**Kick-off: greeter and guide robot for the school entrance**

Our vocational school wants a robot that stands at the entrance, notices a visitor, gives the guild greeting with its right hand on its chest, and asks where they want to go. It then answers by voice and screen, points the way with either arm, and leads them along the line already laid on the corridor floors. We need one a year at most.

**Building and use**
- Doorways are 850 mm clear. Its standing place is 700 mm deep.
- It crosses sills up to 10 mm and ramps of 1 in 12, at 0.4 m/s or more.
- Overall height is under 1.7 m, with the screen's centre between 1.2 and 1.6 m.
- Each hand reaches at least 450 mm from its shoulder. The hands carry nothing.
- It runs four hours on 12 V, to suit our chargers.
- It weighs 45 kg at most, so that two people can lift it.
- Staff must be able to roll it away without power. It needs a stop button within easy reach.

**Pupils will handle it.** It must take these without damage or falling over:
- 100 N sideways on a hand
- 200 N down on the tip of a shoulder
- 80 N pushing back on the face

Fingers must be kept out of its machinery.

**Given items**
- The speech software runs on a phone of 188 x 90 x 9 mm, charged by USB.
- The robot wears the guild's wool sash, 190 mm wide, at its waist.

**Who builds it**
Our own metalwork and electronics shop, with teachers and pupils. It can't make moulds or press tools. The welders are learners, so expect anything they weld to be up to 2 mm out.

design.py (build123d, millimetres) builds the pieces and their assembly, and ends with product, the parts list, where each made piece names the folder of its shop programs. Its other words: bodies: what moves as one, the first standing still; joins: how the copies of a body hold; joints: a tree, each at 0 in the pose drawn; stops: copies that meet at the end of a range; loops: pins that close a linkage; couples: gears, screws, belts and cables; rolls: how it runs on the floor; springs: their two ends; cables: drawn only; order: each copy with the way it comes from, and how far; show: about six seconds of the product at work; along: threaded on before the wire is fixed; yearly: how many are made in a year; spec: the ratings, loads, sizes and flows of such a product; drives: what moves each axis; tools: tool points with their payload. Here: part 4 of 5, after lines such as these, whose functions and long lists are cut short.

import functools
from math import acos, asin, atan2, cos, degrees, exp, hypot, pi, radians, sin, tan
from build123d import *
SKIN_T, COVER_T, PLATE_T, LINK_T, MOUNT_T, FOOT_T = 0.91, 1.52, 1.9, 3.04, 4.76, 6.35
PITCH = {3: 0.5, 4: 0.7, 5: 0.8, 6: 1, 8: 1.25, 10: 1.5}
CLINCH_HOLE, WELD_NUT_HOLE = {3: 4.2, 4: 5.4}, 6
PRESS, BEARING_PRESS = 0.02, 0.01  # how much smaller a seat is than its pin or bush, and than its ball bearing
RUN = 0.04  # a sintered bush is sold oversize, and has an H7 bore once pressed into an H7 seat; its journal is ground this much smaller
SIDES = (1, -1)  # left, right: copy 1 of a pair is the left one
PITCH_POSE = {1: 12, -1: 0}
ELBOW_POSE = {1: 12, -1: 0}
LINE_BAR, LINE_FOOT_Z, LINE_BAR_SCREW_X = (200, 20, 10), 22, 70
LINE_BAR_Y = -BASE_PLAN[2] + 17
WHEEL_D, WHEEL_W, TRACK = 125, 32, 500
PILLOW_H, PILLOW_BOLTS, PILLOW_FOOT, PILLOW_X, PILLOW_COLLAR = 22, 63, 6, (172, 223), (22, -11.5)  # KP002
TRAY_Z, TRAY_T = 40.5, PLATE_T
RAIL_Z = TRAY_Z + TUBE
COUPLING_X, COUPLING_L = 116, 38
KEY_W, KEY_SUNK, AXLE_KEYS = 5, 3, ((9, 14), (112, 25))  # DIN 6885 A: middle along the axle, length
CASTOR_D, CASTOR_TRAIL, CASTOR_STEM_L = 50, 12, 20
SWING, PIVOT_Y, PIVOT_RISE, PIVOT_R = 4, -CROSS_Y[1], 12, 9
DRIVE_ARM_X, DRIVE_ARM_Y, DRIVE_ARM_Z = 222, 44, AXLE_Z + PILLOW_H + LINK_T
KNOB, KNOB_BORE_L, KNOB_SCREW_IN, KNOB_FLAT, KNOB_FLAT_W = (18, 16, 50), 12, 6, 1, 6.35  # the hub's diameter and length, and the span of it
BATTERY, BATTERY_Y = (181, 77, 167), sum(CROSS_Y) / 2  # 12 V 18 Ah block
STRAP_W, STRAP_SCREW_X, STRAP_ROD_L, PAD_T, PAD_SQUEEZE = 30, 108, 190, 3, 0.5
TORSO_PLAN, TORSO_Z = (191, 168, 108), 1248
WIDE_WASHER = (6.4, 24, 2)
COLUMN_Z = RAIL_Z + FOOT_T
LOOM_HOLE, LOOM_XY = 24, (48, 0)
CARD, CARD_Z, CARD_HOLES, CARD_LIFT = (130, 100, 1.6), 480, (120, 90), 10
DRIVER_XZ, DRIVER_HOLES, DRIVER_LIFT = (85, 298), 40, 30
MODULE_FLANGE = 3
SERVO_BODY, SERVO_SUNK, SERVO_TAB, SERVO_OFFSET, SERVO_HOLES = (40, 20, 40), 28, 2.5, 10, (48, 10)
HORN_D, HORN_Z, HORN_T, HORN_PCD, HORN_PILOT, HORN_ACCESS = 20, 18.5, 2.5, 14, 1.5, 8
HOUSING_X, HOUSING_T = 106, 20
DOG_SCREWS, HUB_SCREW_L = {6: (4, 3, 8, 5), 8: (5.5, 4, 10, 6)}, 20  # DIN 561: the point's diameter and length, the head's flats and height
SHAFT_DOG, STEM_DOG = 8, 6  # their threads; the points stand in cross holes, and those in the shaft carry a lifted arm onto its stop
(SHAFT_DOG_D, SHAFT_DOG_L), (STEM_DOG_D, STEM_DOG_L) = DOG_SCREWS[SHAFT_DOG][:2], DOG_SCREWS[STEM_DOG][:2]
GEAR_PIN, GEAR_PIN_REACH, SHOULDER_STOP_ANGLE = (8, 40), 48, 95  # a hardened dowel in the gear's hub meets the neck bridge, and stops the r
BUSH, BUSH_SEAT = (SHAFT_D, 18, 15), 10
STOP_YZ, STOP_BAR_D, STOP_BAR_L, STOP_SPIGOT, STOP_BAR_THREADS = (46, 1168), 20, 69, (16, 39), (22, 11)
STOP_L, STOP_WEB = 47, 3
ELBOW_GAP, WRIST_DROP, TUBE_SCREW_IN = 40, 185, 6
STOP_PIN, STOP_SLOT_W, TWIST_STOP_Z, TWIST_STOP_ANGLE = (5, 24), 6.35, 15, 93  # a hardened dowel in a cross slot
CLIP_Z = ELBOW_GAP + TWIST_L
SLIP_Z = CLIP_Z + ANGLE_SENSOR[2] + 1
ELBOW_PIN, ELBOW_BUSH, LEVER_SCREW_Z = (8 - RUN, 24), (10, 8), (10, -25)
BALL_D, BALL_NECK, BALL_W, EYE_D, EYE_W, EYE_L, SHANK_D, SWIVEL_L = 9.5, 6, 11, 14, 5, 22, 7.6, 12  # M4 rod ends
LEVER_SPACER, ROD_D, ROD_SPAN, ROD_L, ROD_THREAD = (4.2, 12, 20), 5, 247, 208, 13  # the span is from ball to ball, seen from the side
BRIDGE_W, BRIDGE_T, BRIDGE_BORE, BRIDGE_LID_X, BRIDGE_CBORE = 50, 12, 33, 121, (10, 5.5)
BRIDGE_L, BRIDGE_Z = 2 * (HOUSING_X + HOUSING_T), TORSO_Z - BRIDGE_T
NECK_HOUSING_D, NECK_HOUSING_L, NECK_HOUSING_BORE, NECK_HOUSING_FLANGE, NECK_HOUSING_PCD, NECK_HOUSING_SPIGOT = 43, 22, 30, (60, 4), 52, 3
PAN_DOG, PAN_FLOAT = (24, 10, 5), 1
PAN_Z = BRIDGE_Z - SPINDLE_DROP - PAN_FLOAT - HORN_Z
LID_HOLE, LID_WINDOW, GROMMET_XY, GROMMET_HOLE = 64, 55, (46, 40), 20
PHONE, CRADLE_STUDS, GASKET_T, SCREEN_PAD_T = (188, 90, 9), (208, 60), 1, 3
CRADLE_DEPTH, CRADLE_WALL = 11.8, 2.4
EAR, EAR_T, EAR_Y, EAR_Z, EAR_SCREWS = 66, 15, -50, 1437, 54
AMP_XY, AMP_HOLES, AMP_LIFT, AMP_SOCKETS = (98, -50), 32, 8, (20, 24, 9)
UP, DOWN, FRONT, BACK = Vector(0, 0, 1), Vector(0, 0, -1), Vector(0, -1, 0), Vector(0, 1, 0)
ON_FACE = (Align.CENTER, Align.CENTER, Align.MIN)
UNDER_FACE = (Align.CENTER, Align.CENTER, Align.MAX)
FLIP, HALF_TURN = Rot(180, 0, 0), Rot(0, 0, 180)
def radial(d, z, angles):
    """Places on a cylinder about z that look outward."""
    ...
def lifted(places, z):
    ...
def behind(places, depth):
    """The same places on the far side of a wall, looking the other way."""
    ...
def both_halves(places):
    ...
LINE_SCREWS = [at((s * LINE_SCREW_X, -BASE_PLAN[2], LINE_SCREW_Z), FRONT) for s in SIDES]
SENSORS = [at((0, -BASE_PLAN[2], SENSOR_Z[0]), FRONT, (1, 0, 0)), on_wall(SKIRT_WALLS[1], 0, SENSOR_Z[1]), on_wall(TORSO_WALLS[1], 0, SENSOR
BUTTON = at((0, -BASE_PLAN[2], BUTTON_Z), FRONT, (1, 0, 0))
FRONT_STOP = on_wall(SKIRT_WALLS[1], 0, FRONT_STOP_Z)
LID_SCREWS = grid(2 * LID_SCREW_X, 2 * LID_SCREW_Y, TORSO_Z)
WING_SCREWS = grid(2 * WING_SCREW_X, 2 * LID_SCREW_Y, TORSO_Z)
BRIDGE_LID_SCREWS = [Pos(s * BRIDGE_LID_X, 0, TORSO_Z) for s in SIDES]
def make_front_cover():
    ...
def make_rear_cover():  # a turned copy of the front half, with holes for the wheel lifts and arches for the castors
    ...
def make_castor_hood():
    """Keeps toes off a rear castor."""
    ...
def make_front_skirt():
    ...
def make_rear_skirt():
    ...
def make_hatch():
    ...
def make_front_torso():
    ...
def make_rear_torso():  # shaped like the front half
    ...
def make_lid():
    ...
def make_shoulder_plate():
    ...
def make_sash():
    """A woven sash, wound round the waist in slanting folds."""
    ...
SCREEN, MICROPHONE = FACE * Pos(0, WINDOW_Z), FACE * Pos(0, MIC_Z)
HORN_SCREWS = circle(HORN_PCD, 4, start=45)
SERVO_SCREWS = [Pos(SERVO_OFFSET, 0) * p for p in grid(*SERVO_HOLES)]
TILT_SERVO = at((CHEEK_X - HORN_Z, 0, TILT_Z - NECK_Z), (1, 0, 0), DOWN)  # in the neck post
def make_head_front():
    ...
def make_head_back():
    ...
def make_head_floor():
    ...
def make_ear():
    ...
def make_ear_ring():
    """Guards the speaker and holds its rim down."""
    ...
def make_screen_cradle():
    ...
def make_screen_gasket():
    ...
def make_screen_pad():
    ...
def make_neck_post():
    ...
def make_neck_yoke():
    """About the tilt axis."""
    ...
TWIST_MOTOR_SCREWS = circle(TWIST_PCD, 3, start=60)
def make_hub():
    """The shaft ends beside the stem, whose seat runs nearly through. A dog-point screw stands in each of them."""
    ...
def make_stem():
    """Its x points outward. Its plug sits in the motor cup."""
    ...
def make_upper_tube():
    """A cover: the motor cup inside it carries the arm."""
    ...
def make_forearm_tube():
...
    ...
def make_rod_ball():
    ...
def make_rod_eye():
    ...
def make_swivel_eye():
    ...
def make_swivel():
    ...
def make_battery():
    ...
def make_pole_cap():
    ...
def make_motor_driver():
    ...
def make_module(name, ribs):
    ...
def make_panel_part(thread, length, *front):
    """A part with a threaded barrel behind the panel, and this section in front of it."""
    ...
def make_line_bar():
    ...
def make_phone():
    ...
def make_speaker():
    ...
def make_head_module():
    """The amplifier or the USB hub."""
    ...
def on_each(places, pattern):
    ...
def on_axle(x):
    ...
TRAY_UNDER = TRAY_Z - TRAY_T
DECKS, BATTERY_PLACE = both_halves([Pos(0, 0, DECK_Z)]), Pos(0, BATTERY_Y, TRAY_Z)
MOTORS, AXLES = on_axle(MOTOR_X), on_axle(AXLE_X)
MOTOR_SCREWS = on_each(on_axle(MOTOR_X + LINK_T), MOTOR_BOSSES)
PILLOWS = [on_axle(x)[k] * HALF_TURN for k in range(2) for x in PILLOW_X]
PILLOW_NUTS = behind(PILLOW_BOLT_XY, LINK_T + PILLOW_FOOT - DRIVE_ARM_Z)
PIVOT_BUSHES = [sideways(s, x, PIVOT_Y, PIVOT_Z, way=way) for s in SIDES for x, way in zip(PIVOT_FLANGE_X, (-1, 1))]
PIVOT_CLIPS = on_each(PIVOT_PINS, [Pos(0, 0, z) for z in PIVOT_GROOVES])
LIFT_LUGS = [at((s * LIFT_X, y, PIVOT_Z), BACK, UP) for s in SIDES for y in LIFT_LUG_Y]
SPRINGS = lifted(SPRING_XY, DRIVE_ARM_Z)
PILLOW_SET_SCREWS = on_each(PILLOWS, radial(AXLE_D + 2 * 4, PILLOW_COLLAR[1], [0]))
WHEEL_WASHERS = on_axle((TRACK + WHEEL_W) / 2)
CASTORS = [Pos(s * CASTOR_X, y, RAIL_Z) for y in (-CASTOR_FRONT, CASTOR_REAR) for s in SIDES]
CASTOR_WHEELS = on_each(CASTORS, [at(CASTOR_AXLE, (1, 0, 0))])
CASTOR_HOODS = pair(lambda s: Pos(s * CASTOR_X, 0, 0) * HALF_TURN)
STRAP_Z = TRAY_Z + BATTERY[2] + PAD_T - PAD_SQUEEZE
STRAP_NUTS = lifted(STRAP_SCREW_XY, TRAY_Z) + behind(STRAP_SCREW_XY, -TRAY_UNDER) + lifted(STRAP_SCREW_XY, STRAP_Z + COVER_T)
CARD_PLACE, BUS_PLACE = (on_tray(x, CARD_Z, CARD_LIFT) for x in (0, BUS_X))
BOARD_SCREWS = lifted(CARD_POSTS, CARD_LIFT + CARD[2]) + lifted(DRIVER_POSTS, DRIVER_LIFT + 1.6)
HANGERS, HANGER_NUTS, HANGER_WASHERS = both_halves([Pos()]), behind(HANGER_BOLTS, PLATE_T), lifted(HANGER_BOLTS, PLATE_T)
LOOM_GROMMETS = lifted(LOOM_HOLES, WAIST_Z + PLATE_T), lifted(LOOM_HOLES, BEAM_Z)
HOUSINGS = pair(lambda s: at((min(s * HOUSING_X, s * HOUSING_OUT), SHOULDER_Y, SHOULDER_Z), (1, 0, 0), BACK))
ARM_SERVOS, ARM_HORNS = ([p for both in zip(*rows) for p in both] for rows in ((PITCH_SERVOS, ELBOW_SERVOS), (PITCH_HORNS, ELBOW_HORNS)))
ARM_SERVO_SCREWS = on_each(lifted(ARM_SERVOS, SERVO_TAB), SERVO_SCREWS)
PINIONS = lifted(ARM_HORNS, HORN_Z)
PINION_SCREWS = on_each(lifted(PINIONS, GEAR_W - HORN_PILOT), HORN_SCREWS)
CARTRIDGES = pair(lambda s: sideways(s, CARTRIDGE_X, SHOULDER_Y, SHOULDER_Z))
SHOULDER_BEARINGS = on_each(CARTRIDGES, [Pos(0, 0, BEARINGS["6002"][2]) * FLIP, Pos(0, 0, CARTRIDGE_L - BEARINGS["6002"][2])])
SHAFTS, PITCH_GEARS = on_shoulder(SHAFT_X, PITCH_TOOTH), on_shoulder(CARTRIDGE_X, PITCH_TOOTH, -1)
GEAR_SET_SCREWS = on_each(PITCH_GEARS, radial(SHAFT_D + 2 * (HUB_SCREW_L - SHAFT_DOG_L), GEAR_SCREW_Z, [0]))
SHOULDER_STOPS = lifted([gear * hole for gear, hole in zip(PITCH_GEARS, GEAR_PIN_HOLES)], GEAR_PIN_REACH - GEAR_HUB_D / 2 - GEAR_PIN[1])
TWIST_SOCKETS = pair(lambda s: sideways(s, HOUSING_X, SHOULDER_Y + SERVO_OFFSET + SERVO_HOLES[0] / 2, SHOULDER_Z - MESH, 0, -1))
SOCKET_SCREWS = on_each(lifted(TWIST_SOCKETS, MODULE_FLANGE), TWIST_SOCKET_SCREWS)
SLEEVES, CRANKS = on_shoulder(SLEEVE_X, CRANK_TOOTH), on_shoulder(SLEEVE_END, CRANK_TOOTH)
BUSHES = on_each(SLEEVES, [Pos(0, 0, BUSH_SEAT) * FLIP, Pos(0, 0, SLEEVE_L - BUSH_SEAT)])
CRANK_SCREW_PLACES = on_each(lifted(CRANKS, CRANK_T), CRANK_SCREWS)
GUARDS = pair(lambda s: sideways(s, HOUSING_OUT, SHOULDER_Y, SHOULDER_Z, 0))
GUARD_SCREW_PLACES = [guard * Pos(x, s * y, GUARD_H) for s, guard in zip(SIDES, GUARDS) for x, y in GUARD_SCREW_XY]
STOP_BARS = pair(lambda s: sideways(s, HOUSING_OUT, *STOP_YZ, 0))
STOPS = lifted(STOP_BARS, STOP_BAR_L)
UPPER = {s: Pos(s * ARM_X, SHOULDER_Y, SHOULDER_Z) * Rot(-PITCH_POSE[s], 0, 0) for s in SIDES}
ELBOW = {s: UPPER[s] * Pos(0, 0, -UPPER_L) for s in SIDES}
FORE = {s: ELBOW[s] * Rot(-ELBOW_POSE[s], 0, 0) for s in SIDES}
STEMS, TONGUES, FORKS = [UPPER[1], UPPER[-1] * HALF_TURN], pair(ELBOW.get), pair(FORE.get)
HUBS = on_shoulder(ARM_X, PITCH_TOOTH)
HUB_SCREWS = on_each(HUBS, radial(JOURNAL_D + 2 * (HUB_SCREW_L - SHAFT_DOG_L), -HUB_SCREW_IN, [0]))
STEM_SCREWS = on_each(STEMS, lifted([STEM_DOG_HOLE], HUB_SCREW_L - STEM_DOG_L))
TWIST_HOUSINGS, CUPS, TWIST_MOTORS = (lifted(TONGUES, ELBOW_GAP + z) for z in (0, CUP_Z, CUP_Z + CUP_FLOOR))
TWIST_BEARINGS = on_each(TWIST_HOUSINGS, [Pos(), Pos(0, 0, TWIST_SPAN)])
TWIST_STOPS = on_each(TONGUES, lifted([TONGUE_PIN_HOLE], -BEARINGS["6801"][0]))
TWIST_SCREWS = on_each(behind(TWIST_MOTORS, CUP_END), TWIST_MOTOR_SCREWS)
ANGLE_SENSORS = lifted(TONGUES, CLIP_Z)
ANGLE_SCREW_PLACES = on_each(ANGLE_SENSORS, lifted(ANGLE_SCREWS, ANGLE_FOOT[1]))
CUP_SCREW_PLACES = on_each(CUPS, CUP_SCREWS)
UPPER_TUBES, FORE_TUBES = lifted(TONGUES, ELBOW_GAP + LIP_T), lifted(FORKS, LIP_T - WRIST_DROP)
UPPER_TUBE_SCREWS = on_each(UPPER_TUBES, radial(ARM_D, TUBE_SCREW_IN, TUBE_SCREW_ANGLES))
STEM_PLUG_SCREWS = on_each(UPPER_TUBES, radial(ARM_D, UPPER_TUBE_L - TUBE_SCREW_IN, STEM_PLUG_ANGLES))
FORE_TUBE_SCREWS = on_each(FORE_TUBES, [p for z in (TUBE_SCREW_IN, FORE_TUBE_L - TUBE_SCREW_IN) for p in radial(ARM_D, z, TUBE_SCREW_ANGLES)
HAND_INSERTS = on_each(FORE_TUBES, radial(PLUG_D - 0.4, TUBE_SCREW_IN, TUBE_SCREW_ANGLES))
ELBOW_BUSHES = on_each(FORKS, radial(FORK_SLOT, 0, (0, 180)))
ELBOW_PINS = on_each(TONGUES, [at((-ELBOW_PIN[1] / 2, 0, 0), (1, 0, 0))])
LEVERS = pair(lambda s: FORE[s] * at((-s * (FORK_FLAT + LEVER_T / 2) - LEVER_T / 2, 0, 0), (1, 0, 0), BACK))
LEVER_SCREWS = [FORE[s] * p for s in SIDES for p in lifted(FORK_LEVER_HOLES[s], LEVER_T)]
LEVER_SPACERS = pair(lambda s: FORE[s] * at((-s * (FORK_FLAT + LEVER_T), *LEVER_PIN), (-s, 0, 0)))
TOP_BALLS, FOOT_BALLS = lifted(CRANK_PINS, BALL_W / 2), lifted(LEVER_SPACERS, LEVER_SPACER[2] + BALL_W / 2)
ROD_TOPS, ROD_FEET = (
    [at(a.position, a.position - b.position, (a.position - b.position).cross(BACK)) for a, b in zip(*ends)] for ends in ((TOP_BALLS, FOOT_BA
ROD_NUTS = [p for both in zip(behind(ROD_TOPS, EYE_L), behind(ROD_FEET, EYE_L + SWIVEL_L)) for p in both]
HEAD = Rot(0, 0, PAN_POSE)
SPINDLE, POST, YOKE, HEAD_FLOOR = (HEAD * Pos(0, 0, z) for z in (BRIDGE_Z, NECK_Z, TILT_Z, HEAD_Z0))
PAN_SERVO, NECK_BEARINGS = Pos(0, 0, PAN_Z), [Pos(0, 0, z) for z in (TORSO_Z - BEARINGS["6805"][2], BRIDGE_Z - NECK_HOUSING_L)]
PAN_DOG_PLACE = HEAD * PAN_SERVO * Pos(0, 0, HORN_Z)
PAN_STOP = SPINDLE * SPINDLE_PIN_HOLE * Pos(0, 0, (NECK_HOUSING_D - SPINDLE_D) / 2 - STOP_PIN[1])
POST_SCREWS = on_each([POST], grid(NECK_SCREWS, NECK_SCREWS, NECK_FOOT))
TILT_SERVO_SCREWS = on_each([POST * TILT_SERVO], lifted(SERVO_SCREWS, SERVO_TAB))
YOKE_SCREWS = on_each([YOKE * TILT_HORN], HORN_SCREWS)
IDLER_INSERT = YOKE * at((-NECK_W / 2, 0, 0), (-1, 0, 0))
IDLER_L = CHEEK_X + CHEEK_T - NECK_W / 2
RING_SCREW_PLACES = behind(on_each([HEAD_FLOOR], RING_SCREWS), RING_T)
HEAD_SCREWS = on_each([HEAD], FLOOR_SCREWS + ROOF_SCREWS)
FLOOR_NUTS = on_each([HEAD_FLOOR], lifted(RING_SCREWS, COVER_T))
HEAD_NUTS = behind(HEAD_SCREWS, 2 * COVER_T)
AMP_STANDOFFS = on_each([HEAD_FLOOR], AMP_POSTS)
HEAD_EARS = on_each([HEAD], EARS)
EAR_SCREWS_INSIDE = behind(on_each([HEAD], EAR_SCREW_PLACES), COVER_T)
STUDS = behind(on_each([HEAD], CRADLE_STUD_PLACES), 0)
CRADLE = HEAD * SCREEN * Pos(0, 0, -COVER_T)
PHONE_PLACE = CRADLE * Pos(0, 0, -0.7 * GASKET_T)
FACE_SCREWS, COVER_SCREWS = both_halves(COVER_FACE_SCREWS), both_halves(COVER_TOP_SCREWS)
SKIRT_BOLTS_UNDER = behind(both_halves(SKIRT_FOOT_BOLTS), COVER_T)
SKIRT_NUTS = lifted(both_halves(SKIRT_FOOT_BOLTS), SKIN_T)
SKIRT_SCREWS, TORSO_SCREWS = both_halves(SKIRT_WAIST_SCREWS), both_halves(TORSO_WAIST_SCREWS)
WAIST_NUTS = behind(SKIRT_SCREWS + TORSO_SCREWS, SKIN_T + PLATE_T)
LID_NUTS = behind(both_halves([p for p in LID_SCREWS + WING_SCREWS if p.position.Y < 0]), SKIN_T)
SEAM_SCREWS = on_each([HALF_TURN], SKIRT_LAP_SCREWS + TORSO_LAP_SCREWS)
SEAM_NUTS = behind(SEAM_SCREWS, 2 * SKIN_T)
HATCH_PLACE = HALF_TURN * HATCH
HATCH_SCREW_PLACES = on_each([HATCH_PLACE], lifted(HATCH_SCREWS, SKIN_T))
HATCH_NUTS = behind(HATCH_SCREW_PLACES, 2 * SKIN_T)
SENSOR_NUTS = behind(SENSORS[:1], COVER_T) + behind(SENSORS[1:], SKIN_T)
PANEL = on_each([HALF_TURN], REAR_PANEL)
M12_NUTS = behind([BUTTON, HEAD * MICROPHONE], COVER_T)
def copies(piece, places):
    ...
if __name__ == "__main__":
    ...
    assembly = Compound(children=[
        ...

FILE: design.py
        *copies(make_e_clip(), PIVOT_CLIPS),  # Pivot clip
        *copies(make_drive_spring(), SPRINGS),  # Drive spring
        *copies(make_spring_post(), lifted(SPRING_XY, RAIL_Z)),  # Spring post
        *copies(make_cap_screw(6, 40), behind(SPRING_XY, -TRAY_UNDER)),  # Spring post bolt
        *copies(make_wheel_motor(), MOTORS),  # Wheel motor
        *copies(make_wheel_motor_shaft(), MOTORS),  # Wheel motor shaft
        *copies(make_button_screw(6, 12), MOTOR_SCREWS),  # Motor screw
        *copies(make_coupling(), on_axle(COUPLING_X)),  # Coupling
        *copies(make_axle(), AXLES),  # Axle
        *copies(make_key(AXLE_KEYS[0][1]), on_each(AXLES, [keyway(AXLE_KEYS[0][0]).location])),  # Coupling key
        *copies(make_key(AXLE_KEYS[1][1]), on_each(AXLES, [keyway(AXLE_KEYS[1][0]).location])),  # Wheel key
        *copies(make_pillow_block(), PILLOWS),  # Pillow block
        *copies(make_pillow_insert(), PILLOWS),  # Pillow bearing
        *copies(make_set_screw(4, 4), PILLOW_SET_SCREWS),  # Pillow set screw
        *copies(make_cap_screw(6, 20), lifted(PILLOW_BOLT_XY, DRIVE_ARM_Z)),  # Pillow bolt
        *copies(make_lock_nut(6), PILLOW_NUTS),  # Pillow nut
        *copies(make_wheel(), on_axle(TRACK / 2)),  # Wheel
        *copies(make_ring(*WIDE_WASHER), WHEEL_WASHERS),  # Wheel washer
        *copies(make_button_screw(6, 16), lifted(WHEEL_WASHERS, WIDE_WASHER[2])),  # Wheel screw
        *copies(make_castor_stem(), CASTORS),  # Castor stem
        *copies(make_castor_fork(), CASTORS),  # Castor fork

        *copies(make_castor_wheel(), CASTOR_WHEELS),  # Castor wheel
        *copies(make_lock_nut(10), lifted(CASTORS, MOUNT_T)),  # Castor nut
        Pos(0, 0, RAIL_Z) * make_column_foot(),  # Column foot-1
        Pos(0, 0, COLUMN_Z) * make_column(),  # Column-1
        *copies(make_skirt_hanger(), HANGERS),  # Skirt hanger
        *copies(make_weld_nut(6), HANGER_NUTS),  # Hanger nut
        *copies(make_ring(*WIDE_WASHER), HANGER_WASHERS),  # Hanger washer
        *copies(make_cap_screw(6, 12), lifted(HANGER_WASHERS, WIDE_WASHER[2])),  # Hanger bolt
        Pos() * make_torso_seat(),  # Torso seat-1
        *copies(make_weld_nut(), WAIST_NUTS),  # Waist nut
        Pos() * make_shoulder_beam(),  # Shoulder beam-1
        *copies(make_cap_screw(8, 40), lifted(FOOT_BOLT_XY, COLUMN_Z)),  # Foot bolt
        *copies(make_lock_nut(8), behind(FOOT_BOLT_XY, -TRAY_UNDER)),  # Foot nut
        *copies(make_grommet(LOOM_HOLE, PLATE_T), LOOM_GROMMETS[0]),  # Waist grommet
        *copies(make_grommet(LOOM_HOLE, PLATE_T), LOOM_GROMMETS[1]),  # Beam grommet
        BATTERY_PLACE * make_battery(),  # Battery-1
        *copies(make_pole_cap(), on_each([BATTERY_PLACE], POLES)),  # Pole cap
        Pos(0, BATTERY_Y, TRAY_Z + BATTERY[2]) * make_battery_pad(),  # Battery pad-1
        Pos(0, BATTERY_Y, STRAP_Z) * make_battery_strap(),  # Battery strap-1
        *copies(make_rod(5, STRAP_ROD_L, UNDER_FACE), lifted(STRAP_SCREW_XY, TRAY_UNDER - 7 + STRAP_ROD_L)),  # Strap rod
        *copies(make_lock_nut(5), STRAP_NUTS),  # Strap nut
        Pos() * make_board_tray(),  # Board tray-1
        *copies(make_ring(3, CLINCH_HOLE[3], CARD_LIFT), CARD_POSTS),  # Card standoff
        *copies(make_ring(3, CLINCH_HOLE[3], DRIVER_LIFT), DRIVER_POSTS),  # Driver standoff
        *copies(make_clinch_nut(4), behind(MODULE_FEET, PLATE_T)),  # Module nut
        CARD_PLACE * make_control_card(),  # Control card-1
        BUS_PLACE * make_bus_board(),  # Bus board-1
        *copies(make_motor_driver(), DRIVERS),  # Motor driver
        *copies(make_button_screw(3, 8), BOARD_SCREWS),  # Board screw
        module_place("servo converter") * make_module("servo converter", 9),  # Servo converter-1
        module_place("logic converter") * make_module("logic converter", 7),  # Logic converter-1
        module_place("relay") * make_module("relay", 1),  # Relay-1
        module_place("battery guard") * make_module("battery guard", 1),  # Battery guard-1
        module_place("fuse block") * make_module("fuse block", 6),  # Fuse block-1
        module_place("drive fuse block") * make_module("drive fuse block", 4),  # Drive fuse block-1
        *copies(make_button_screw(4, 8), lifted(MODULE_FEET, MODULE_FLANGE)),  # Module screw
        *copies(make_tapping_screw(4.2, 9.5), BOARD_BOLTS),  # Tray screw
        *copies(make_shoulder_housing(), HOUSINGS),  # Shoulder housing
        *copies(make_cap_screw(5, 12), BEAM_SCREWS),  # Beam screw
        *copies(make_bearing_cartridge(), CARTRIDGES),  # Bearing cartridge
        *copies(make_outer_ring("6002"), SHOULDER_BEARINGS),  # Shoulder bearing
        *copies(make_inner_ring("6002"), SHOULDER_BEARINGS),  # Shoulder bearing ring
        *copies(make_shoulder_shaft(), SHAFTS),  # Shoulder shaft
        *copies(make_pitch_gear(), PITCH_GEARS),  # Pitch gear
        *copies(make_dog_screw(SHAFT_DOG, HUB_SCREW_L), GEAR_SET_SCREWS),  # Gear set screw
        *copies(make_rod(*GEAR_PIN, ON_FACE), SHOULDER_STOPS),  # Shoulder stop pin
        *copies(make_servo(), ARM_SERVOS),  # Arm servo
        *copies(make_servo_horn(), ARM_HORNS),  # Arm servo horn
        *copies(make_cap_screw(3, 10), ARM_SERVO_SCREWS),  # Arm servo screw
        *copies(make_pitch_pinion(), PINIONS[::2]),  # Pitch pinion
        *copies(make_pinion(), PINIONS[1::2]),  # Pinion
        *copies(make_button_screw(3, 14), PINION_SCREWS),  # Pinion screw
        *copies(make_twist_socket(), TWIST_SOCKETS),  # Twist socket
        *copies(make_button_screw(3, 10), SOCKET_SCREWS),  # Twist socket screw
        *copies(make_elbow_sleeve(), SLEEVES),  # Elbow sleeve
        *copies(make_ring(BUSH[0], BUSH[1] + PRESS, BUSH[2]), BUSHES),  # Sleeve bush
        GUARDS[0] * make_left_gear_guard(),  # Left gear guard-1
        GUARDS[1] * make_right_gear_guard(),  # Right gear guard-1
        *copies(make_cap_screw(3, 40), GUARD_SCREW_PLACES),  # Guard screw
        *copies(make_crank(), CRANKS),  # Crank
        *copies(make_button_screw(3, 10), CRANK_SCREW_PLACES),  # Crank screw
        *copies(make_stop_bar(), STOP_BARS),  # Stop bar
        *copies(make_cap_screw(10, 40), behind(STOP_BARS, HOUSING_T)),  # Stop bar screw
        *copies(make_arm_stop(), STOPS),  # Arm stop
        *copies(make_ring(5.3, 10, 1), lifted(STOPS, STOP_SPIGOT[1] + STOP_WEB)),  # Arm stop washer
        *copies(make_button_screw(5, 12), lifted(STOPS, STOP_SPIGOT[1] + STOP_WEB + 1)),  # Arm stop screw
        *copies(make_hub(), HUBS),  # Hub
        *copies(make_dog_screw(SHAFT_DOG, HUB_SCREW_L), HUB_SCREWS),  # Hub screw
        *copies(make_stem(), STEMS),  # Stem
        *copies(make_dog_screw(STEM_DOG, HUB_SCREW_L), STEM_SCREWS),  # Stem screw
        *copies(make_upper_tube(), UPPER_TUBES),  # Upper tube
        *copies(make_countersunk_screw(8), UPPER_TUBE_SCREWS),  # Upper tube screw
        *copies(make_countersunk_screw(12), STEM_PLUG_SCREWS),  # Stem plug screw
        *copies(make_twist_housing(), TWIST_HOUSINGS),  # Twist housing
        *copies(make_outer_ring("6801"), TWIST_BEARINGS),  # Twist bearing
        *copies(make_inner_ring("6801"), TWIST_BEARINGS),  # Twist bearing ring
        *copies(make_rod(*STOP_PIN, ON_FACE), TWIST_STOPS),  # Twist stop pin
        *copies(make_angle_sensor(), ANGLE_SENSORS),  # Angle sensor
        *copies(make_angle_rotor(), ANGLE_SENSORS),  # Angle sensor rotor
        *copies(make_button_screw(3, 10), ANGLE_SCREW_PLACES),  # Angle sensor screw
        *copies(make_motor_cup(), CUPS),  # Motor cup
        *copies(make_countersunk_screw(8), CUP_SCREW_PLACES),  # Cup screw
        *copies(make_slip_coupling(), lifted(TONGUES, SLIP_Z)),  # Slip coupling
        *copies(make_twist_motor(), TWIST_MOTORS),  # Twist motor
        *copies(make_twist_motor_shaft(), TWIST_MOTORS),  # Twist motor shaft
        *copies(make_button_screw(3, 10), TWIST_SCREWS),  # Twist motor screw
        *copies(make_elbow_tongue(), TONGUES),  # Elbow tongue
        *copies(make_circlip("6801"), lifted(TONGUES, CLIP_Z)),  # Tongue circlip
        *copies(make_ring(ELBOW_PIN[0] + RUN, ELBOW_BUSH[0] + PRESS, ELBOW_BUSH[1]), ELBOW_BUSHES),  # Elbow bush
        *copies(make_elbow_fork(), FORKS),  # Elbow fork
        *copies(make_elbow_lever(), LEVERS),  # Elbow lever
        *copies(make_elbow_pin(), ELBOW_PINS),  # Elbow pin
        *copies(make_button_screw(4, 10), LEVER_SCREWS),  # Lever screw
        *copies(make_forearm_tube(), FORE_TUBES),  # Forearm tube
        *copies(make_countersunk_screw(8), FORE_TUBE_SCREWS),  # Forearm screw
        FORE[1] * Pos(0, 0, -WRIST_DROP) * make_left_hand(),  # Left hand-1
        FORE[-1] * Pos(0, 0, -WRIST_DROP) * make_right_hand(),  # Right hand-1
        *copies(make_insert(3, 4), HAND_INSERTS),  # Hand insert
        *copies(make_ring(*LEVER_SPACER), LEVER_SPACERS),  # Lever spacer
        *copies(make_rod_ball(), TOP_BALLS),  # Top ball
        *copies(make_rod_eye(), ROD_TOPS),  # Top eye
        *copies(make_push_rod(), lifted(ROD_TOPS, 9 - EYE_L)),  # Push rod
        *copies(make_nut(4, 7, 2), ROD_NUTS),  # Rod nut
        *copies(make_swivel(), ROD_FEET),  # Rod swivel
        *copies(make_swivel_eye(), ROD_FEET),  # Foot eye
        *copies(make_rod_ball(), FOOT_BALLS),  # Foot ball
        *copies(make_button_screw(4, 16), lifted(TOP_BALLS, BALL_W / 2)),  # Top ball screw
        *copies(make_cap_screw(4, 35), lifted(FOOT_BALLS, BALL_W / 2)),  # Foot ball screw
        Pos(0, 0, BRIDGE_Z) * make_neck_bridge(),  # Neck bridge-1
        *copies(make_cap_screw(5, 16), lifted(BRIDGE_BOLTS, TORSO_Z - BRIDGE_CBORE[1])),  # Bridge screw
        Pos(0, 0, BRIDGE_Z) * make_neck_housing(),  # Neck housing-1
        *copies(make_cap_screw(4, 12), behind(NECK_HOUSING_SCREWS, NECK_HOUSING_FLANGE[1] - BRIDGE_Z)),  # Neck housing screw
        *copies(make_outer_ring("6805"), NECK_BEARINGS),  # Neck bearing
        *copies(make_inner_ring("6805"), NECK_BEARINGS),  # Neck bearing ring
        Pos() * make_pan_bracket(),  # Pan bracket-1
        *copies(make_cap_screw(4, 12), behind(PAN_SCREWS, LINK_T - BRIDGE_Z)),  # Pan bracket screw
        *copies(make_servo(), [PAN_SERVO, POST * TILT_SERVO]),  # Neck servo
        *copies(make_servo_horn(), [HEAD * PAN_SERVO * Rot(0, 0, 45), POST * TILT_SERVO]),  # Neck servo horn
        *copies(make_cap_screw(3, 6), lifted(SERVO_SCREWS, PAN_Z + SERVO_TAB)),  # Pan servo screw
        SPINDLE * make_neck_spindle(),  # Neck spindle-1
        SPINDLE * Pos(0, 0, -NECK_HOUSING_L) * FLIP * make_circlip("6805"),  # Spindle circlip-1
        PAN_STOP * make_rod(*STOP_PIN, ON_FACE),  # Pan stop pin-1
        PAN_DOG_PLACE * make_pan_dog(),  # Pan dog-1
        *copies(make_button_screw(3, 8), on_each([PAN_DOG_PLACE], lifted(PAN_DOG_SCREWS, PAN_DOG[2]))),  # Pan dog screw
        Pos() * make_front_cover(),  # Front cover-1
        HALF_TURN * make_rear_cover(),  # Rear cover-1
        *copies(make_castor_hood(), CASTOR_HOODS),  # Castor hood
        *copies(make_button_screw(4, 8), COVER_SCREWS),  # Cover screw
        *copies(make_button_screw(4, 14), FACE_SCREWS),  # Cover face screw
        Pos() * make_line_bracket(),  # Line bracket-1
        *copies(make_button_screw(4, 10), LINE_SCREWS),  # Line bracket screw
        *copies(make_lock_nut(4), behind(LINE_SCREWS, 2 * COVER_T)),  # Line bracket nut
        Pos(0, LINE_BAR_Y, LINE_FOOT_Z) * make_line_bar(),  # Line sensor bar-1
        *copies(make_button_screw(3, 6), LINE_BAR_SCREWS),  # Line bar screw
        Pos() * make_front_skirt(),  # Front skirt-1
        HALF_TURN * make_rear_skirt(),  # Rear skirt-1
        *copies(make_button_screw(5, 10), SKIRT_BOLTS_UNDER),  # Skirt bolt
        *copies(make_lock_nut(5), SKIRT_NUTS),  # Skirt nut
        *copies(make_flange_screw(), SKIRT_SCREWS),  # Skirt screw
        HATCH_PLACE * make_hatch(),  # Hatch-1
        *copies(make_weld_nut(), HATCH_NUTS),  # Hatch nut
        *copies(make_button_screw(4, 6), HATCH_SCREW_PLACES),  # Hatch screw
        Pos() * make_front_torso(),  # Front torso-1
        HALF_TURN * make_rear_torso(),  # Rear torso-1
        *copies(make_weld_nut(), LID_NUTS),  # Lid nut
        *copies(make_flange_screw(), TORSO_SCREWS),  # Torso screw
        *copies(make_weld_nut(), SEAM_NUTS),  # Seam nut
        *copies(make_button_screw(4, 6), SEAM_SCREWS),  # Seam screw
        *copies(make_panel_part(18, 42, (24, 0), (24, 3), (22, 4), (15, 4), (15, 2.5), (0, 2.5)), SENSORS),  # Optical sensor
        *copies(make_nut(18, 24, 4), SENSOR_NUTS),  # Sensor nut
        BUTTON * make_panel_part(12, 20, (16, 0), (16, 1), (13, 2), (8, 2), (8, 3), (0, 3)),  # Start button-1
        HEAD * MICROPHONE * make_panel_part(12, 14, (15, 0), (15, 1.5), (13, 2.5), (9, 2.5), (9, 1.5), (0, 1.5)),  # Microphone-1
        *copies(make_nut(12, 16, 3), M12_NUTS),  # Small panel nut
        *copies(make_panel_part(22, 38, (29, 0), (29, 10), (18, 10), (18, 16), (40, 16), (40, 23), (28, 28), (0, 28)), [PANEL[0], FRONT_STOP]),  # Stop button
        PANEL[1] * make_panel_part(22, 38, (30, 0), (30, 7), (22, 9), (20, 22), (0, 22)),  # Main switch-1
        *copies(make_nut(22, 27, 5), behind([*PANEL[:2], FRONT_STOP], SKIN_T)),  # Large panel nut
        PANEL[2] * make_panel_part(16, 16, (19, 0), (19, 2), (16, 2), (16, 7), (13, 7), (13, 1), (0, 1)),  # Charge socket-1
        *copies(make_nut(16, 19, 3), behind(PANEL[2:], SKIN_T)),  # Socket nut
        Pos(0, 0, TORSO_Z) * make_lid(),  # Lid-1
        *copies(make_shoulder_plate(), both_halves([Pos(0, 0, TORSO_Z + COVER_T)])),  # Shoulder plate
        *copies(make_button_screw(4, 6), lifted(LID_SCREWS, COVER_T)),  # Lid screw
        *copies(make_button_screw(4, 8), lifted(WING_SCREWS, COVER_T + PLATE_T)),  # Shoulder plate screw
        *copies(make_button_screw(4, 12), lifted(BRIDGE_LID_SCREWS, COVER_T + PLATE_T)),  # Lid bridge screw
        Pos(*GROMMET_XY, TORSO_Z + COVER_T) * make_grommet(GROMMET_HOLE, COVER_T),  # Lid grommet-1
        POST * make_neck_post(),  # Neck post-1
        *copies(make_button_screw(3, 10), POST_SCREWS),  # Post screw
        *copies(make_tapping_screw(2.9, 9.5), TILT_SERVO_SCREWS),  # Tilt servo screw
        IDLER_INSERT * make_insert(4, 6),  # Idler insert-1
        IDLER_INSERT * Pos(0, 0, IDLER_L) * make_shoulder_screw(5, IDLER_L, 4, 5),  # Idler screw-1
        YOKE * make_neck_yoke(),  # Neck yoke-1
        *copies(make_button_screw(3, 8), YOKE_SCREWS),  # Yoke screw
        HEAD_FLOOR * make_head_floor(),  # Head floor-1
        *copies(make_clinch_nut(3), FLOOR_NUTS),  # Floor nut
        *copies(make_button_screw(3, 8), RING_SCREW_PLACES),  # Ring screw
        *copies(make_ring(3, CLINCH_HOLE[3], AMP_LIFT), AMP_STANDOFFS),  # Amplifier standoff
        HEAD_FLOOR * Pos(*AMP_XY, AMP_LIFT) * make_head_module(),  # Amplifier-1
        HEAD_FLOOR * Pos(-AMP_XY[0], AMP_XY[1], AMP_LIFT) * make_head_module(),  # USB hub-1
        *copies(make_button_screw(3, 6), lifted(AMP_STANDOFFS, AMP_LIFT + 1.6)),  # Amplifier screw
        HEAD * make_head_front(),  # Head front-1
        HEAD * make_head_back(),  # Head back-1
        *copies(make_clinch_nut(3), HEAD_NUTS),  # Head nut
        *copies(make_button_screw(3, 6), HEAD_SCREWS),  # Head screw
        *copies(make_rod(3, 20, ON_FACE), STUDS),  # Cradle stud
        CRADLE * FLIP * make_screen_gasket(),  # Screen gasket-1
        PHONE_PLACE * make_phone(),  # Phone-1

        PHONE_PLACE * Pos(0, 0, -PHONE[2]) * FLIP * make_screen_pad(),  # Screen pad-1
        CRADLE * make_screen_cradle(),  # Screen cradle-1
        *copies(make_lock_nut(3), lifted(STUDS, COVER_T + CRADLE_DEPTH + CRADLE_WALL)),  # Cradle nut
        *copies(make_ear(), HEAD_EARS),  # Ear
        *copies(make_speaker(), lifted(HEAD_EARS, EAR_T - 2)),  # Speaker
        *copies(make_ear_ring(), lifted(HEAD_EARS, EAR_T)),  # Ear ring
        *copies(make_tapping_screw(2.9, 9.5), EAR_SCREWS_INSIDE),  # Ear screw
        Pos() * make_sash(),  # Sash-1
    ])


# ---------------------------------------------------------------- the product

WHITE, FRAME_PAINT, BLACK, PRINT_WHITE = "#eef0ee paint", "dark grey paint", "black plastic", "#eef0f6 plastic"
STEEL, SHEET, ALU, ALU_SHEET, PETG = "mild steel S235", "steel DC01", "aluminium 6061-T6", "aluminium 5052-H32", "PETG"
MADE = {
    (SHEET, WHITE): ("Front cover", "Rear cover", "Castor hood", "Front skirt", "Rear skirt", "Hatch", "Front torso", "Rear torso", "Lid"),
    ("structural steel S355", WHITE): ("Shoulder plate",),
    (STEEL, FRAME_PAINT): ("Floor tray", "Cross tube", "Side rail", "Post", "Deck", "Castor plate", "Pivot lug", "Lift lug", "Column foot", "Column", "Skirt hanger", "Torso seat", "Shoulder beam"),
    (SHEET, "zinc steel"): ("Battery strap", "Line bracket", "Pan bracket"),
    (STEEL, "zinc steel"): ("Left drive arm", "Right drive arm", "Lift rod", "Lift crank"),
    ("spring steel", "blackened steel"): ("Drive spring",),
    ("steel C45", "steel"): ("Axle", "Pivot pin"),
    ("hardened shaft steel", "steel"): ("Elbow pin",),
    ("alloy steel 42CrMo4", "steel"): ("Shoulder shaft",),
    ("stainless steel 303", "stainless steel"): ("Push rod",),
    ("stainless steel 304", "stainless steel"): ("Crank", "Elbow lever"),
    (ALU_SHEET, WHITE): ("Head front", "Head back", "Head floor"),
    (ALU_SHEET, "aluminium"): ("Board tray", "Cover shim"),
    (ALU, "aluminium"): ("Spring post", "Shoulder housing", "Bearing cartridge", "Pitch gear", "Stop bar", "Neck bridge", "Neck housing", "Neck spindle", "Hub", "Twist housing", "Motor cup", "Elbow fork"),
    ("brass C360", "brass"): ("Pitch pinion", "Pan dog"),
    ("aluminium 7075-T6", "aluminium"): ("Stem", "Elbow tongue"),
    (ALU, "black anodised aluminium"): ("Elbow sleeve",),
    ("acetal (POM)", "white plastic"): ("Pinion",),
    (PETG, PRINT_WHITE): ("Upper tube", "Forearm tube", "Left hand", "Right hand", "Neck post", "Neck yoke", "Ear ring", "Screen cradle"),
    (PETG, BLACK): ("Ear", "Arm stop", "Left gear guard", "Right gear guard"),
    ("foam", "black foam"): ("Screen gasket", "Screen pad"),
    ("rubber", "black rubber"): ("Battery pad",),
    ("FR4", "green plastic"): ("Control card", "Bus board"),
}
STANDARD = {
    "ISO7380 M3x6": ("Line bar screw", "Amplifier screw", "Head screw"), "ISO7380 M3x8": ("Board screw", "Yoke screw", "Ring screw", "Pan dog screw"),
    "ISO7380 M3x10": ("Post screw", "Crank screw", "Twist motor screw", "Twist socket screw", "Angle sensor screw"), "ISO7380 M3x14": ("Pinion screw",), "ISO4762 M3x40": ("Guard screw",),
    "ISO7380 M4x6": ("Lid screw", "Seam screw", "Hatch screw"), "ISO7380 M4x8": ("Module screw", "Cover screw", "Shoulder plate screw"),
    "ISO7380 M4x10": ("Line bracket screw", "Lever screw"), "ISO7380 M4x12": ("Lid bridge screw",), "ISO7380 M4x14": ("Cover face screw",), "ISO7380 M4x16": ("Top ball screw",),
    "ISO7380 M5x10": ("Skirt bolt",), "ISO7380 M5x12": ("Arm stop screw",), "ISO7380 M6x12": ("Motor screw",), "ISO7380 M6x16": ("Wheel screw",),
    "ISO4762 M3x6": ("Pan servo screw",), "ISO4762 M3x10": ("Arm servo screw",),
    "ISO4762 M4x12": ("Neck housing screw", "Pan bracket screw"), "ISO4762 M4x35": ("Foot ball screw",),
    "ISO4762 M5x12": ("Beam screw",), "ISO4762 M5x16": ("Bridge screw",),
    "ISO4762 M6x12": ("Hanger bolt",), "ISO4762 M6x20": ("Pillow bolt",), "ISO4762 M6x40": ("Spring post bolt",), "ISO4762 M8x40": ("Foot bolt",), "ISO4762 M10x40": ("Stop bar screw",),
    "ISO10642 M3x8": ("Upper tube screw", "Forearm screw", "Cup screw"), "ISO10642 M3x12": ("Stem plug screw",), "ISO4026 M4x4": ("Pillow set screw",), "ISO4026 M4x6": ("Knob screw",),
    "TAPPING 2.9x9.5": ("Tilt servo screw", "Ear screw"), "TAPPING 4.2x9.5": ("Tray screw",),
    f"ROD M5x{STRAP_ROD_L}": ("Strap rod",), "ISO7089 M5": ("Arm stop washer",),
    "ISO10511 M3": ("Cradle nut",), "ISO10511 M4": ("Line bracket nut",), "ISO7040 M5": ("Strap nut", "Skirt nut"), "ISO7040 M6": ("Pillow nut",),
    "ISO7040 M8": ("Foot nut",), "ISO7040 M10": ("Castor nut",), "ISO4035 M4": ("Rod nut",), "DIN6799 6": ("Pivot clip", "Lift clip"),
    "CLINCH M3": ("Floor nut", "Head nut"), "CLINCH M4": ("Module nut",), "INSERT M3x4": ("Hand insert",), "INSERT M4x6": ("Idler insert",),
    f"STANDOFF M3x{CARD_LIFT}": ("Card standoff",), f"STANDOFF M3x{DRIVER_LIFT}": ("Driver standoff",), f"STANDOFF M3x{AMP_LIFT}": ("Amplifier standoff",),
    "BEARING 6002": ("Shoulder bearing", "Shoulder bearing ring"), "BEARING 6801": ("Twist bearing", "Twist bearing ring"), "BEARING 6805": ("Neck bearing", "Neck bearing ring"),
}
BRIGHT = ("Cover screw", "Cover face screw", "Seam screw", "Hatch screw", "Head screw", "Ring screw", "Upper tube screw", "Stem plug screw", "Forearm screw")


def thread(d, z0, z1, places=(Pos(),), male=False, pitch=None):
    return [{"male": male, "d": d, "pitch": pitch or PITCH[d], "from": (p * Pos(0, 0, z0)).position, "to": (p * Pos(0, 0, z1)).position} for p in places]


def unit(name, material, finish, grams, threads=()):
    return {"bought": name, "material": material, "finish": finish, "grams": grams, **({"threads": threads} if threads else {})}


WHEEL_MOTOR = "worm gear motor 12 V 50 W, 60:1, 76 rpm, 2 N m rated, 6 N m peak, with Hall sensor"
SERVO = "bus servo 40 x 20 x 40, aluminium case, 6 V 3 A, 360 deg with no end stop, 1.4 N m rated, 4.4 N m stall, magnetic encoder, disc horn"
TWIST_MOTOR = "planetary gear motor 32 mm, 12 V 5 W, 369:1, 2 N m rated, 3 N m peak"
ANGLE_UNIT = "through-shaft magnetic angle sensor 21 mm, D-bore 8, absolute over 360 deg, 3.3 V analogue, flat lead"
CASTOR, PILLOW = "swivel castor 50 mm with M10 stem, 12 mm offset", "pillow block bearing KP002, 15 mm"
ROD_END, SWIVEL_END = "rod end M4, female, necked ball, 19 deg tilt", "swivel rod end M4, female, necked ball, 19 deg tilt"
HORN_THREADS = thread(3, HORN_Z, HORN_Z - HORN_T, HORN_SCREWS)
UNITS = {
    "Wheel motor": unit(WHEEL_MOTOR, "steel", "black paint", 1150, thread(6, 0, -13, MOTOR_BOSSES)),
    "Wheel motor shaft": unit(WHEEL_MOTOR, "steel", "steel", 40),
    "Coupling": unit("jaw coupling 30 x 38, clamp hubs, keyed bores 10 and 15", "aluminium", "aluminium", 60),
    "Coupling key": unit("parallel key DIN 6885 A 5 x 5 x 14", "steel", "steel", 2.5),
    "Wheel key": unit("parallel key DIN 6885 A 5 x 5 x 25", "steel", "steel", 4.7),
    "Pillow block": unit(PILLOW, "zinc", "zinc", 85),
    "Pillow bearing": unit(PILLOW, "steel", "steel", 35, thread(4, 0, -3.5, radial(*PILLOW_COLLAR, [0]))),
    "Wheel": unit("drive wheel 125 x 32, rubber tread on an aluminium hub, keyed bore 15", "aluminium", "black rubber", 430),
    **{name: unit("wide washer 6.4 x 24 x 2", "steel", "zinc steel", 6.6) for name in ("Wheel washer", "Hanger washer")},
    "Castor stem": unit(CASTOR, "steel", "zinc steel", 30, thread(10, 0, CASTOR_STEM_L, male=True)),
    "Castor fork": unit(CASTOR, "steel", "zinc steel", 55),
    "Castor wheel": unit(CASTOR, "PA6", "black plastic", 40),
    **{name: unit("hexagon weld nut DIN 929 M4", "steel", "steel", 1.5, thread(4, -0.55, 3.5)) for name in ("Deck nut", "Waist nut", "Lid nut", "Seam nut", "Hatch nut")},
    "Hanger nut": unit("hexagon weld nut DIN 929 M6", "steel", "steel", 3, thread(6, -0.55, 5)),
    **{name: unit("flanged button screw ISO 7380-2 M4 x 6", "steel", "blackened steel", 1.3, thread(4, 0, -6, male=True)) for name in ("Skirt screw", "Torso screw")},
    "Pivot bush": unit("flanged sintered bronze bush 8 x 11 x 8", "sintered bronze", "bronze", 3),
    "Lift pin": unit("hardened dowel pin ISO 8734 5 x 40", "steel", "steel", 6.1),
    "Lift knob": unit("wing knob 50 mm, bore 8, with M4 cross thread", "zinc", "black paint", 45, thread(4, 0, -5, radial(KNOB[0], KNOB_BORE_L - KNOB_SCREW_IN, [0]))),
    "Spring post sleeve": unit("spacer 6.4 x 10 x 20, bare", "steel", FRAME_PAINT, 7.3),
    "Foot sleeve": unit("spacer 8.4 x 12 x 20, bare", "steel", FRAME_PAINT, 9),
    **{name: unit("grommet 18 x 24 for 2 mm panel", "rubber", "black rubber", 2.5) for name in ("Waist grommet", "Beam grommet")},
    "Lid grommet": unit("grommet 14 x 20 for 1.5 mm panel", "rubber", "black rubber", 1.5),
    "Battery": unit("sealed lead-acid battery 12 V 18 Ah", "ABS", BLACK, 5300),
    "Pole cap": unit("insulating cap for a 12 mm battery pole", "rubber", "black rubber", 1.5),
    "Motor driver": unit("H-bridge module BTS7960, 12 V 43 A, with heat sink", "aluminium", "#1f5fa8 plastic", 66),
    "Servo converter": unit("step-down converter 12 V to 6 V 20 A", "aluminium", "aluminium", 130),
    "Logic converter": unit("step-down converter 12 V to 5 V 5 A", "aluminium", "aluminium", 55),
    "Relay": unit("relay 12 V 40 A with coil diode, in a socket", "PA6", BLACK, 55),
    "Battery guard": unit("low-voltage disconnect 12 V 50 A, cuts off at 11 V", "PA6", BLACK, 45),
    "Fuse block": unit("blade fuse block, 6 ways in two banks with minus bar, 12 V, 40 A a way", "PA6", BLACK, 90),
    "Drive fuse block": unit("blade fuse block, 4 ways with minus bar, 12 V 60 A", "PA6", BLACK, 65),
    **{name: unit(SERVO, "aluminium", BLACK, 70) for name in ("Arm servo", "Neck servo")},
    **{name: unit(SERVO, "aluminium", "aluminium", 5, HORN_THREADS) for name in ("Arm servo horn", "Neck servo horn")},
    **{name: unit("hexagon set screw with dog point DIN 561 M8 x 20, 22H", "steel", "zinc steel", 10, thread(SHAFT_DOG, 0, SHAFT_DOG_L - HUB_SCREW_L, male=True)) for name in ("Gear set screw", "Hub screw")},
    "Stem screw": unit("hexagon set screw with dog point DIN 561 M6 x 20, 22H", "steel", "zinc steel", 6, thread(STEM_DOG, 0, STEM_DOG_L - HUB_SCREW_L, male=True)),
    "Shoulder stop pin": unit("hardened dowel pin ISO 8734 8 x 40", "steel", "steel", 15.7),
    "Twist socket": unit("lead adapter, 5-way JST SH socket to 5-way JST XH socket, 12 V 1 A", "PA6", "white plastic", 3),
    "Slip coupling": unit("friction slip coupling 30 x 30, set to 2.5 N m, clamp hubs, bores 6 and 8", "steel", "steel", 85),
    "Twist motor": unit(TWIST_MOTOR, "steel", "steel", 190, thread(3, 0, 9, TWIST_MOTOR_SCREWS)),
    "Twist motor shaft": unit(TWIST_MOTOR, "steel", "steel", 8),
    "Angle sensor": unit(ANGLE_UNIT, "PBT-GF30", BLACK, 3),
    "Angle sensor rotor": unit(ANGLE_UNIT, "PBT-GF30", BLACK, 0.6),
    "Tongue circlip": {**unit("circlip DIN 471 12 x 1", "spring steel", "blackened steel", 0.5), "flexible": True},
    "Spindle circlip": {**unit("circlip DIN 471 25 x 1.2", "spring steel", "blackened steel", 1.9), "flexible": True},
    **{name: unit("hardened dowel pin ISO 8734 5 x 24", "steel", "steel", 3.7) for name in ("Twist stop pin", "Pan stop pin")},
    "Sleeve bush": unit("sintered bronze bush 15 x 18 x 15", "sintered bronze", "bronze", 8),
    "Elbow bush": unit("sintered bronze bush 8 x 10 x 8", "sintered bronze", "bronze", 1.5),
    "Idler screw": unit("socket shoulder screw 5 x 6, M4", "steel", "blackened steel", 3, thread(4, -IDLER_L, -IDLER_L - 5, male=True)),
    "Lever spacer": unit("spacer 4.2 x 12 x 20", "aluminium", "aluminium", 5.4),
    "Top ball": unit(ROD_END, "steel", "steel", 2.5),
    "Top eye": unit(ROD_END, "steel", "zinc steel", 7, thread(4, -EYE_L, 10 - EYE_L)),
    "Foot ball": unit(SWIVEL_END, "steel", "steel", 2.5),
    "Foot eye": unit(SWIVEL_END, "steel", "zinc steel", 7),
    "Rod swivel": unit(SWIVEL_END, "steel", "zinc steel", 4, thread(4, -EYE_L - SWIVEL_L, 9 - EYE_L - SWIVEL_L)),
    "Line sensor bar": unit("line sensor bar, 8 reflective sensors, 5 V, I2C at 3.3 V", "ABS", "grey plastic", 35, thread(3, 0, -6.5, [Pos(s * LINE_BAR_SCREW_X, 0) for s in SIDES])),
    "Optical sensor": unit("diffuse optical sensor M18, 5 V, 0.8 m, NPN open collector", "ABS", BLACK, 25, thread(18, 0, -42, male=True, pitch=1)),
    "Sensor nut": unit("lock nut M18 x 1", "PA6", BLACK, 1.5, thread(18, 0, 4, pitch=1)),
    "Start button": unit("push button M12, 1 NO, 12 V 2 A", "brass", "dark grey plastic", 9, thread(12, 0, -20, male=True, pitch=1)),
    "Microphone": unit("panel microphone M12, electret", "ABS", BLACK, 4, thread(12, 0, -14, male=True, pitch=1)),
    "Small panel nut": unit("lock nut M12 x 1", "brass", "chrome", 2.5, thread(12, 0, 3, pitch=1)),
    "Stop button": unit("latching mushroom stop button 22 mm, 2 NC, 12 V 5 A", "PA6", "red plastic", 40, thread(22, 0, -20, male=True, pitch=1.5)),
    "Main switch": unit("rotary main switch 22 mm, 12 V 50 A", "PA6", BLACK, 45, thread(22, 0, -20, male=True, pitch=1.5)),
    "Large panel nut": unit("lock nut M22 x 1.5", "PA6", BLACK, 1.5, thread(22, 0, 5, pitch=1.5)),
    "Charge socket": unit("charge socket GX16, 3 poles, female, 12 V 5 A", "zinc", "chrome", 12, thread(16, 0, -12, male=True, pitch=1)),
    "Socket nut": unit("lock nut M16 x 1", "brass", "chrome", 3, thread(16, 0, 3, pitch=1)),
    "Phone": unit("7 inch smartphone 188 x 90 x 9, USB 5 V", "aluminium", "#0c0e12 plastic", 240),
    "Speaker": unit("loudspeaker 50 mm, 4 ohm 3 W", "steel", BLACK, 30),
    "Amplifier": unit("USB audio and serial module with 2 x 3 W amplifier, 5 V", "FR4", "green plastic", 8),
    "USB hub": unit("USB-C hub module with charge-through, 5 V 3 A", "FR4", "green plastic", 10),
    "Sash": unit("woven wool sash, 190 mm wide", "fabric", "#4a1519 fabric", 250),
}


def numbered(name, count, k=0):
    """The k-th run of so many copies."""
    return [f"{name}-{k * count + n + 1}" for n in range(count)]


def of_side(k, *names):
    """The copies on the left (0) or right (1); (name, count) where a side has several."""
    return [copy for name in names for copy in numbered(*((name, 1) if isinstance(name, str) else name), k)]


def z_of(place):
    return place.z_axis.direction


def put(names, way=None, travel=100):
    return {"put": [names] if isinstance(names, str) else names, **({"from": way, "travel": travel} if way else {})}


def carry(names, *path):
    return {"put": [names] if isinstance(names, str) else names, "path": path}


def group(name, *steps):
    return {"group": name, "steps": steps}


def fit(name, places, k=None, travel=40, only=None):
    """Steps that put copies in along their own axes: all, the k-th half, or only those listed."""
    half, ways = len(places) // 2, {}
    for n in only or (range(len(places)) if k is None else range(k * half, (k + 1) * half)):
        ways.setdefault(tuple(round(v, 6) for v in z_of(places[n])), []).append(f"{name}-{n + 1}")
    return [put(names, way, travel) for way, names in ways.items()]


NAMES = ("left", "right")
CASTOR_NAMES = [f"{end} {side}" for end in ("front", "rear") for side in NAMES]
OUT = [Vector(s, 0, 0) for s in SIDES]


def side_bodies(k):
    side = NAMES[k]
    return {
        f"{side} drive": [f"{side.capitalize()} drive arm-1", *of_side(k, ("Pivot bush", 2), "Wheel motor", ("Motor screw", 3), ("Pillow block", 2), ("Pillow bolt", 4), ("Pillow nut", 4))],
        f"{side} lift": of_side(k, "Lift rod", "Lift crank", "Lift pin", "Lift clip", "Lift knob", "Knob screw"),
        f"{side} wheel": of_side(k, "Wheel", "Axle", "Wheel motor shaft", "Coupling", "Coupling key", "Wheel key", ("Pillow bearing", 2), ("Pillow set screw", 2), "Wheel washer", "Wheel screw"),
        f"{side} upper arm": of_side(k, "Shoulder shaft", ("Shoulder bearing ring", 2), "Pitch gear", "Gear set screw", "Shoulder stop pin", "Hub", "Hub screw", "Stem", "Stem screw", "Upper tube",
                                     ("Upper tube screw", 3), ("Stem plug screw", 4), "Twist housing", ("Twist bearing", 2), "Angle sensor", ("Angle sensor screw", 2),
                                     "Motor cup", ("Cup screw", 3), "Twist motor", ("Twist motor screw", 3)),
        f"{side} tongue": of_side(k, "Elbow tongue", "Twist stop pin", "Tongue circlip", "Elbow pin", "Angle sensor rotor", "Slip coupling", "Twist motor shaft", ("Twist bearing ring", 2)),
        f"{side} forearm": [f"{side.capitalize()} hand-1", *of_side(k, "Elbow fork", ("Elbow bush", 2), "Elbow lever", ("Lever screw", 2), "Forearm tube", ("Forearm screw", 6), ("Hand insert", 3),
                                                                    "Lever spacer", "Foot ball", "Foot ball screw")],
        f"{side} crank": of_side(k, "Elbow sleeve", ("Sleeve bush", 2), "Crank", ("Crank screw", 3), "Top ball", "Top ball screw"),
        f"{side} pitch pinion": of_side(k, "Pitch pinion") + of_side(2 * k, "Arm servo horn", ("Pinion screw", 4)),
        f"{side} elbow pinion": of_side(k, "Pinion") + of_side(2 * k + 1, "Arm servo horn", ("Pinion screw", 4)),
        f"{side} rod": of_side(k, "Top eye", "Push rod", ("Rod nut", 2), "Rod swivel"),
        f"{side} rod foot": of_side(k, "Foot eye"),
    }


def hinge(name, on, moves, place, axis, limits=None, pose=0):
    return {"name": name, "type": "hinge", "on": on, "moves": moves, "at": place.position, "axis": axis, **({"range": [v - pose for v in limits]} if limits else {})}


def side_joints(k):
    side, s, forward = NAMES[k], SIDES[k], (-1, 0, 0)
    arm_joints = [
        hinge(f"{side} shoulder", "frame", f"{side} upper arm", SHOULDER_BEARINGS[2 * k + 1], forward, (-30, 90), PITCH_POSE[s]),
        # Inward is positive. The rod clears tube and hub at every twist and bend, up to the hard stops
        hinge(f"{side} twist", f"{side} upper arm", f"{side} tongue", TWIST_HOUSINGS[k], z_of(UPPER[s]) * -s, (-90, 90)),
        hinge(f"{side} elbow", f"{side} tongue", f"{side} forearm", ELBOW[s], forward, (0, 120), ELBOW_POSE[s]),
    ]
    return [
        {**hinge(f"{side} suspension", "frame", f"{side} drive", PIVOT_BUSHES[2 * k + 1], (1, 0, 0), (-SWING, SWING)), "holds_by": "load"},
        # Its pin raises the arm by 2.8 degrees on the way over
        {**hinge(f"{side} lift", "frame", f"{side} lift", LIFT_LUGS[2 * k], FRONT * s, (LIFT_REST, LIFT_SET), LIFT_REST), "after": {f"{side} suspension": 3}},
        hinge(f"{side} wheel", f"{side} drive", f"{side} wheel", on_axle(TRACK / 2)[k], (1, 0, 0)),
        *[{**joint, "after": {other["name"]: 0 for other in arm_joints if other is not joint}} for joint in arm_joints],  # the drives hold the other two
        hinge(f"{side} crank", "frame", f"{side} crank", SLEEVES[k], forward),
        hinge(f"{side} pitch pinion", "frame", f"{side} pitch pinion", PINIONS[2 * k], forward),
        hinge(f"{side} elbow pinion", "frame", f"{side} elbow pinion", PINIONS[2 * k + 1], forward),
        {"name": f"{side} rod", "type": "ball", "on": f"{side} crank", "moves": f"{side} rod", "at": TOP_BALLS[k].position, "axis": forward},
        {"name": f"{side} rod foot", "type": "ball", "on": f"{side} forearm", "moves": f"{side} rod foot", "at": FOOT_BALLS[k].position, "axis": forward},
    ]


def side_stops(k):
    side, drive_arm = NAMES[k], f"{NAMES[k].capitalize()} drive arm-1"
    return [{"joint": f"{side} {joint}", "at": angle, "between": between} for joint, angle, between in (
        ("suspension", -SWING, [drive_arm, "Cross tube-2"]), ("suspension", SWING, [drive_arm, *of_side(k, "Spring post")]),
        ("lift", 0, [*of_side(k, "Lift crank"), "Cross tube-1"]), ("lift", LIFT_SET - LIFT_REST, [*of_side(k, "Lift pin"), drive_arm]))]


def side_drives(k):
    side = NAMES[k]
    return [
        {"joint": f"{side} wheel", "by": of_side(k, "Wheel motor", "Wheel motor shaft"), "rated": 2, "peak": 6, "speed": 456},
        # The servo's 1.4 and 4.4 N m, through 18 : 38 gears at 95 %. It is centred midway between the arm's two hard stops
        {"joint": f"{side} shoulder", "by": of_side(2 * k, "Arm servo", "Arm servo horn"), "rated": 2.8, "peak": 8.8, "speed": 60},
        # The peak is where the coupling slips
        {"joint": f"{side} twist", "by": of_side(k, "Twist motor", "Twist motor shaft"), "rated": 2, "peak": 2.5, "speed": 60},
        {"joint": f"{side} elbow", "by": of_side(2 * k + 1, "Arm servo", "Arm servo horn"), "rated": 0.5, "peak": 1.6, "speed": 90, "with": f"{side} shoulder"},
    ]


def arm(side, *angles):
    return {f"{side} {joint}": angle for joint, angle in zip(("shoulder", "twist", "elbow"), angles)}


def joins(how, first, second):
    """Pairs off two lists of copies; a single name is joined to all of the other list."""
    first, second = ([names] * max(len(other), 1) if isinstance(names, str) and not isinstance(other, str) else [names] if isinstance(names, str) else names
                     for names, other in ((first, second), (second, first)))
    return [[a, b, how] for a, b in zip(first, second)]


def side_joins(k):
    def one(name):
        return f"{name}-{k + 1}"

    return [
        *joins("weld", one("Side rail"), [*numbered("Cross tube", 4), f"Post-{1 + k}", f"Post-{4 - k}"]),
        *joins("weld", one("Deck"), [f"Post-{1 + k}", f"Post-{4 - k}", *numbered("Deck nut", 6, k)]),
        *joins("weld", one("Skirt hanger"), of_side(k, ("Waist nut", 4), ("Hanger nut", 2))),
        *joins("weld", "Torso seat-1", numbered("Waist nut", 4, 2 + k)),
        *joins("glue", numbered("Post", 2, k), numbered("Cover shim", 2, k)),
        *joins("weld", ["Cross tube-1", "Cross tube-3"], numbered("Lift lug", 2, k)),
        *joins("weld", one("Lift rod"), one("Lift crank")),
        *joins("press", one("Lift crank"), one("Lift pin")),
        *joins("snap", one("Lift clip"), one("Lift rod")),
        *joins("snap", numbered("Pivot clip", 3, k), one("Pivot pin")),
        *joins("weld", ("Front torso-1", "Rear torso-1")[k], numbered("Lid nut", 4, k)),
        *joins("weld", "Cross tube-4", numbered("Pivot lug", 2, k)),
        *joins("weld", one("Side rail"), numbered("Castor plate", 2, k)),
        *joins("weld", numbered("Castor plate", 2, k), ["Cross tube-3", "Cross tube-4"][::SIDES[k]]),
        *joins("press", f"{NAMES[k].capitalize()} drive arm-1", numbered("Pivot bush", 2, k)),
        *joins("press", one("Axle"), of_side(k, "Coupling key", "Wheel key")),  # tapped into keyways of their own width
        *joins("clamp", one("Coupling"), of_side(k, "Wheel motor shaft", "Axle")),
        *joins("press", one("Shoulder housing"), one("Bearing cartridge")),
        *joins("press", one("Bearing cartridge"), numbered("Shoulder bearing", 2, k)),
        *joins("press", one("Shoulder shaft"), numbered("Shoulder bearing ring", 2, k)),  # a push fit, held between gear and hub
        *joins("press", one("Pitch gear"), one("Shoulder stop pin")),
        *joins("press", one("Elbow sleeve"), numbered("Sleeve bush", 2, k)),
        *joins("press", one("Twist housing"), numbered("Twist bearing", 2, k)),
        *joins("press", one("Elbow tongue"), of_side(k, "Elbow pin", "Twist stop pin")),
        *joins("press", one("Elbow fork"), numbered("Elbow bush", 2, k)),
        *joins("clamp", one("Slip coupling"), of_side(k, "Twist motor shaft", "Elbow tongue")),
        *joins("press", one("Elbow tongue"), numbered("Twist bearing ring", 2, k)),  # a push fit, held between shoulder and circlip
        *joins("snap", one("Tongue circlip"), one("Elbow tongue")),
        *joins("press", f"{NAMES[k].capitalize()} hand-1", numbered("Hand insert", 3, k)),  # melted in
        *joins("glue", one("Ear"), one("Ear ring")),
    ]
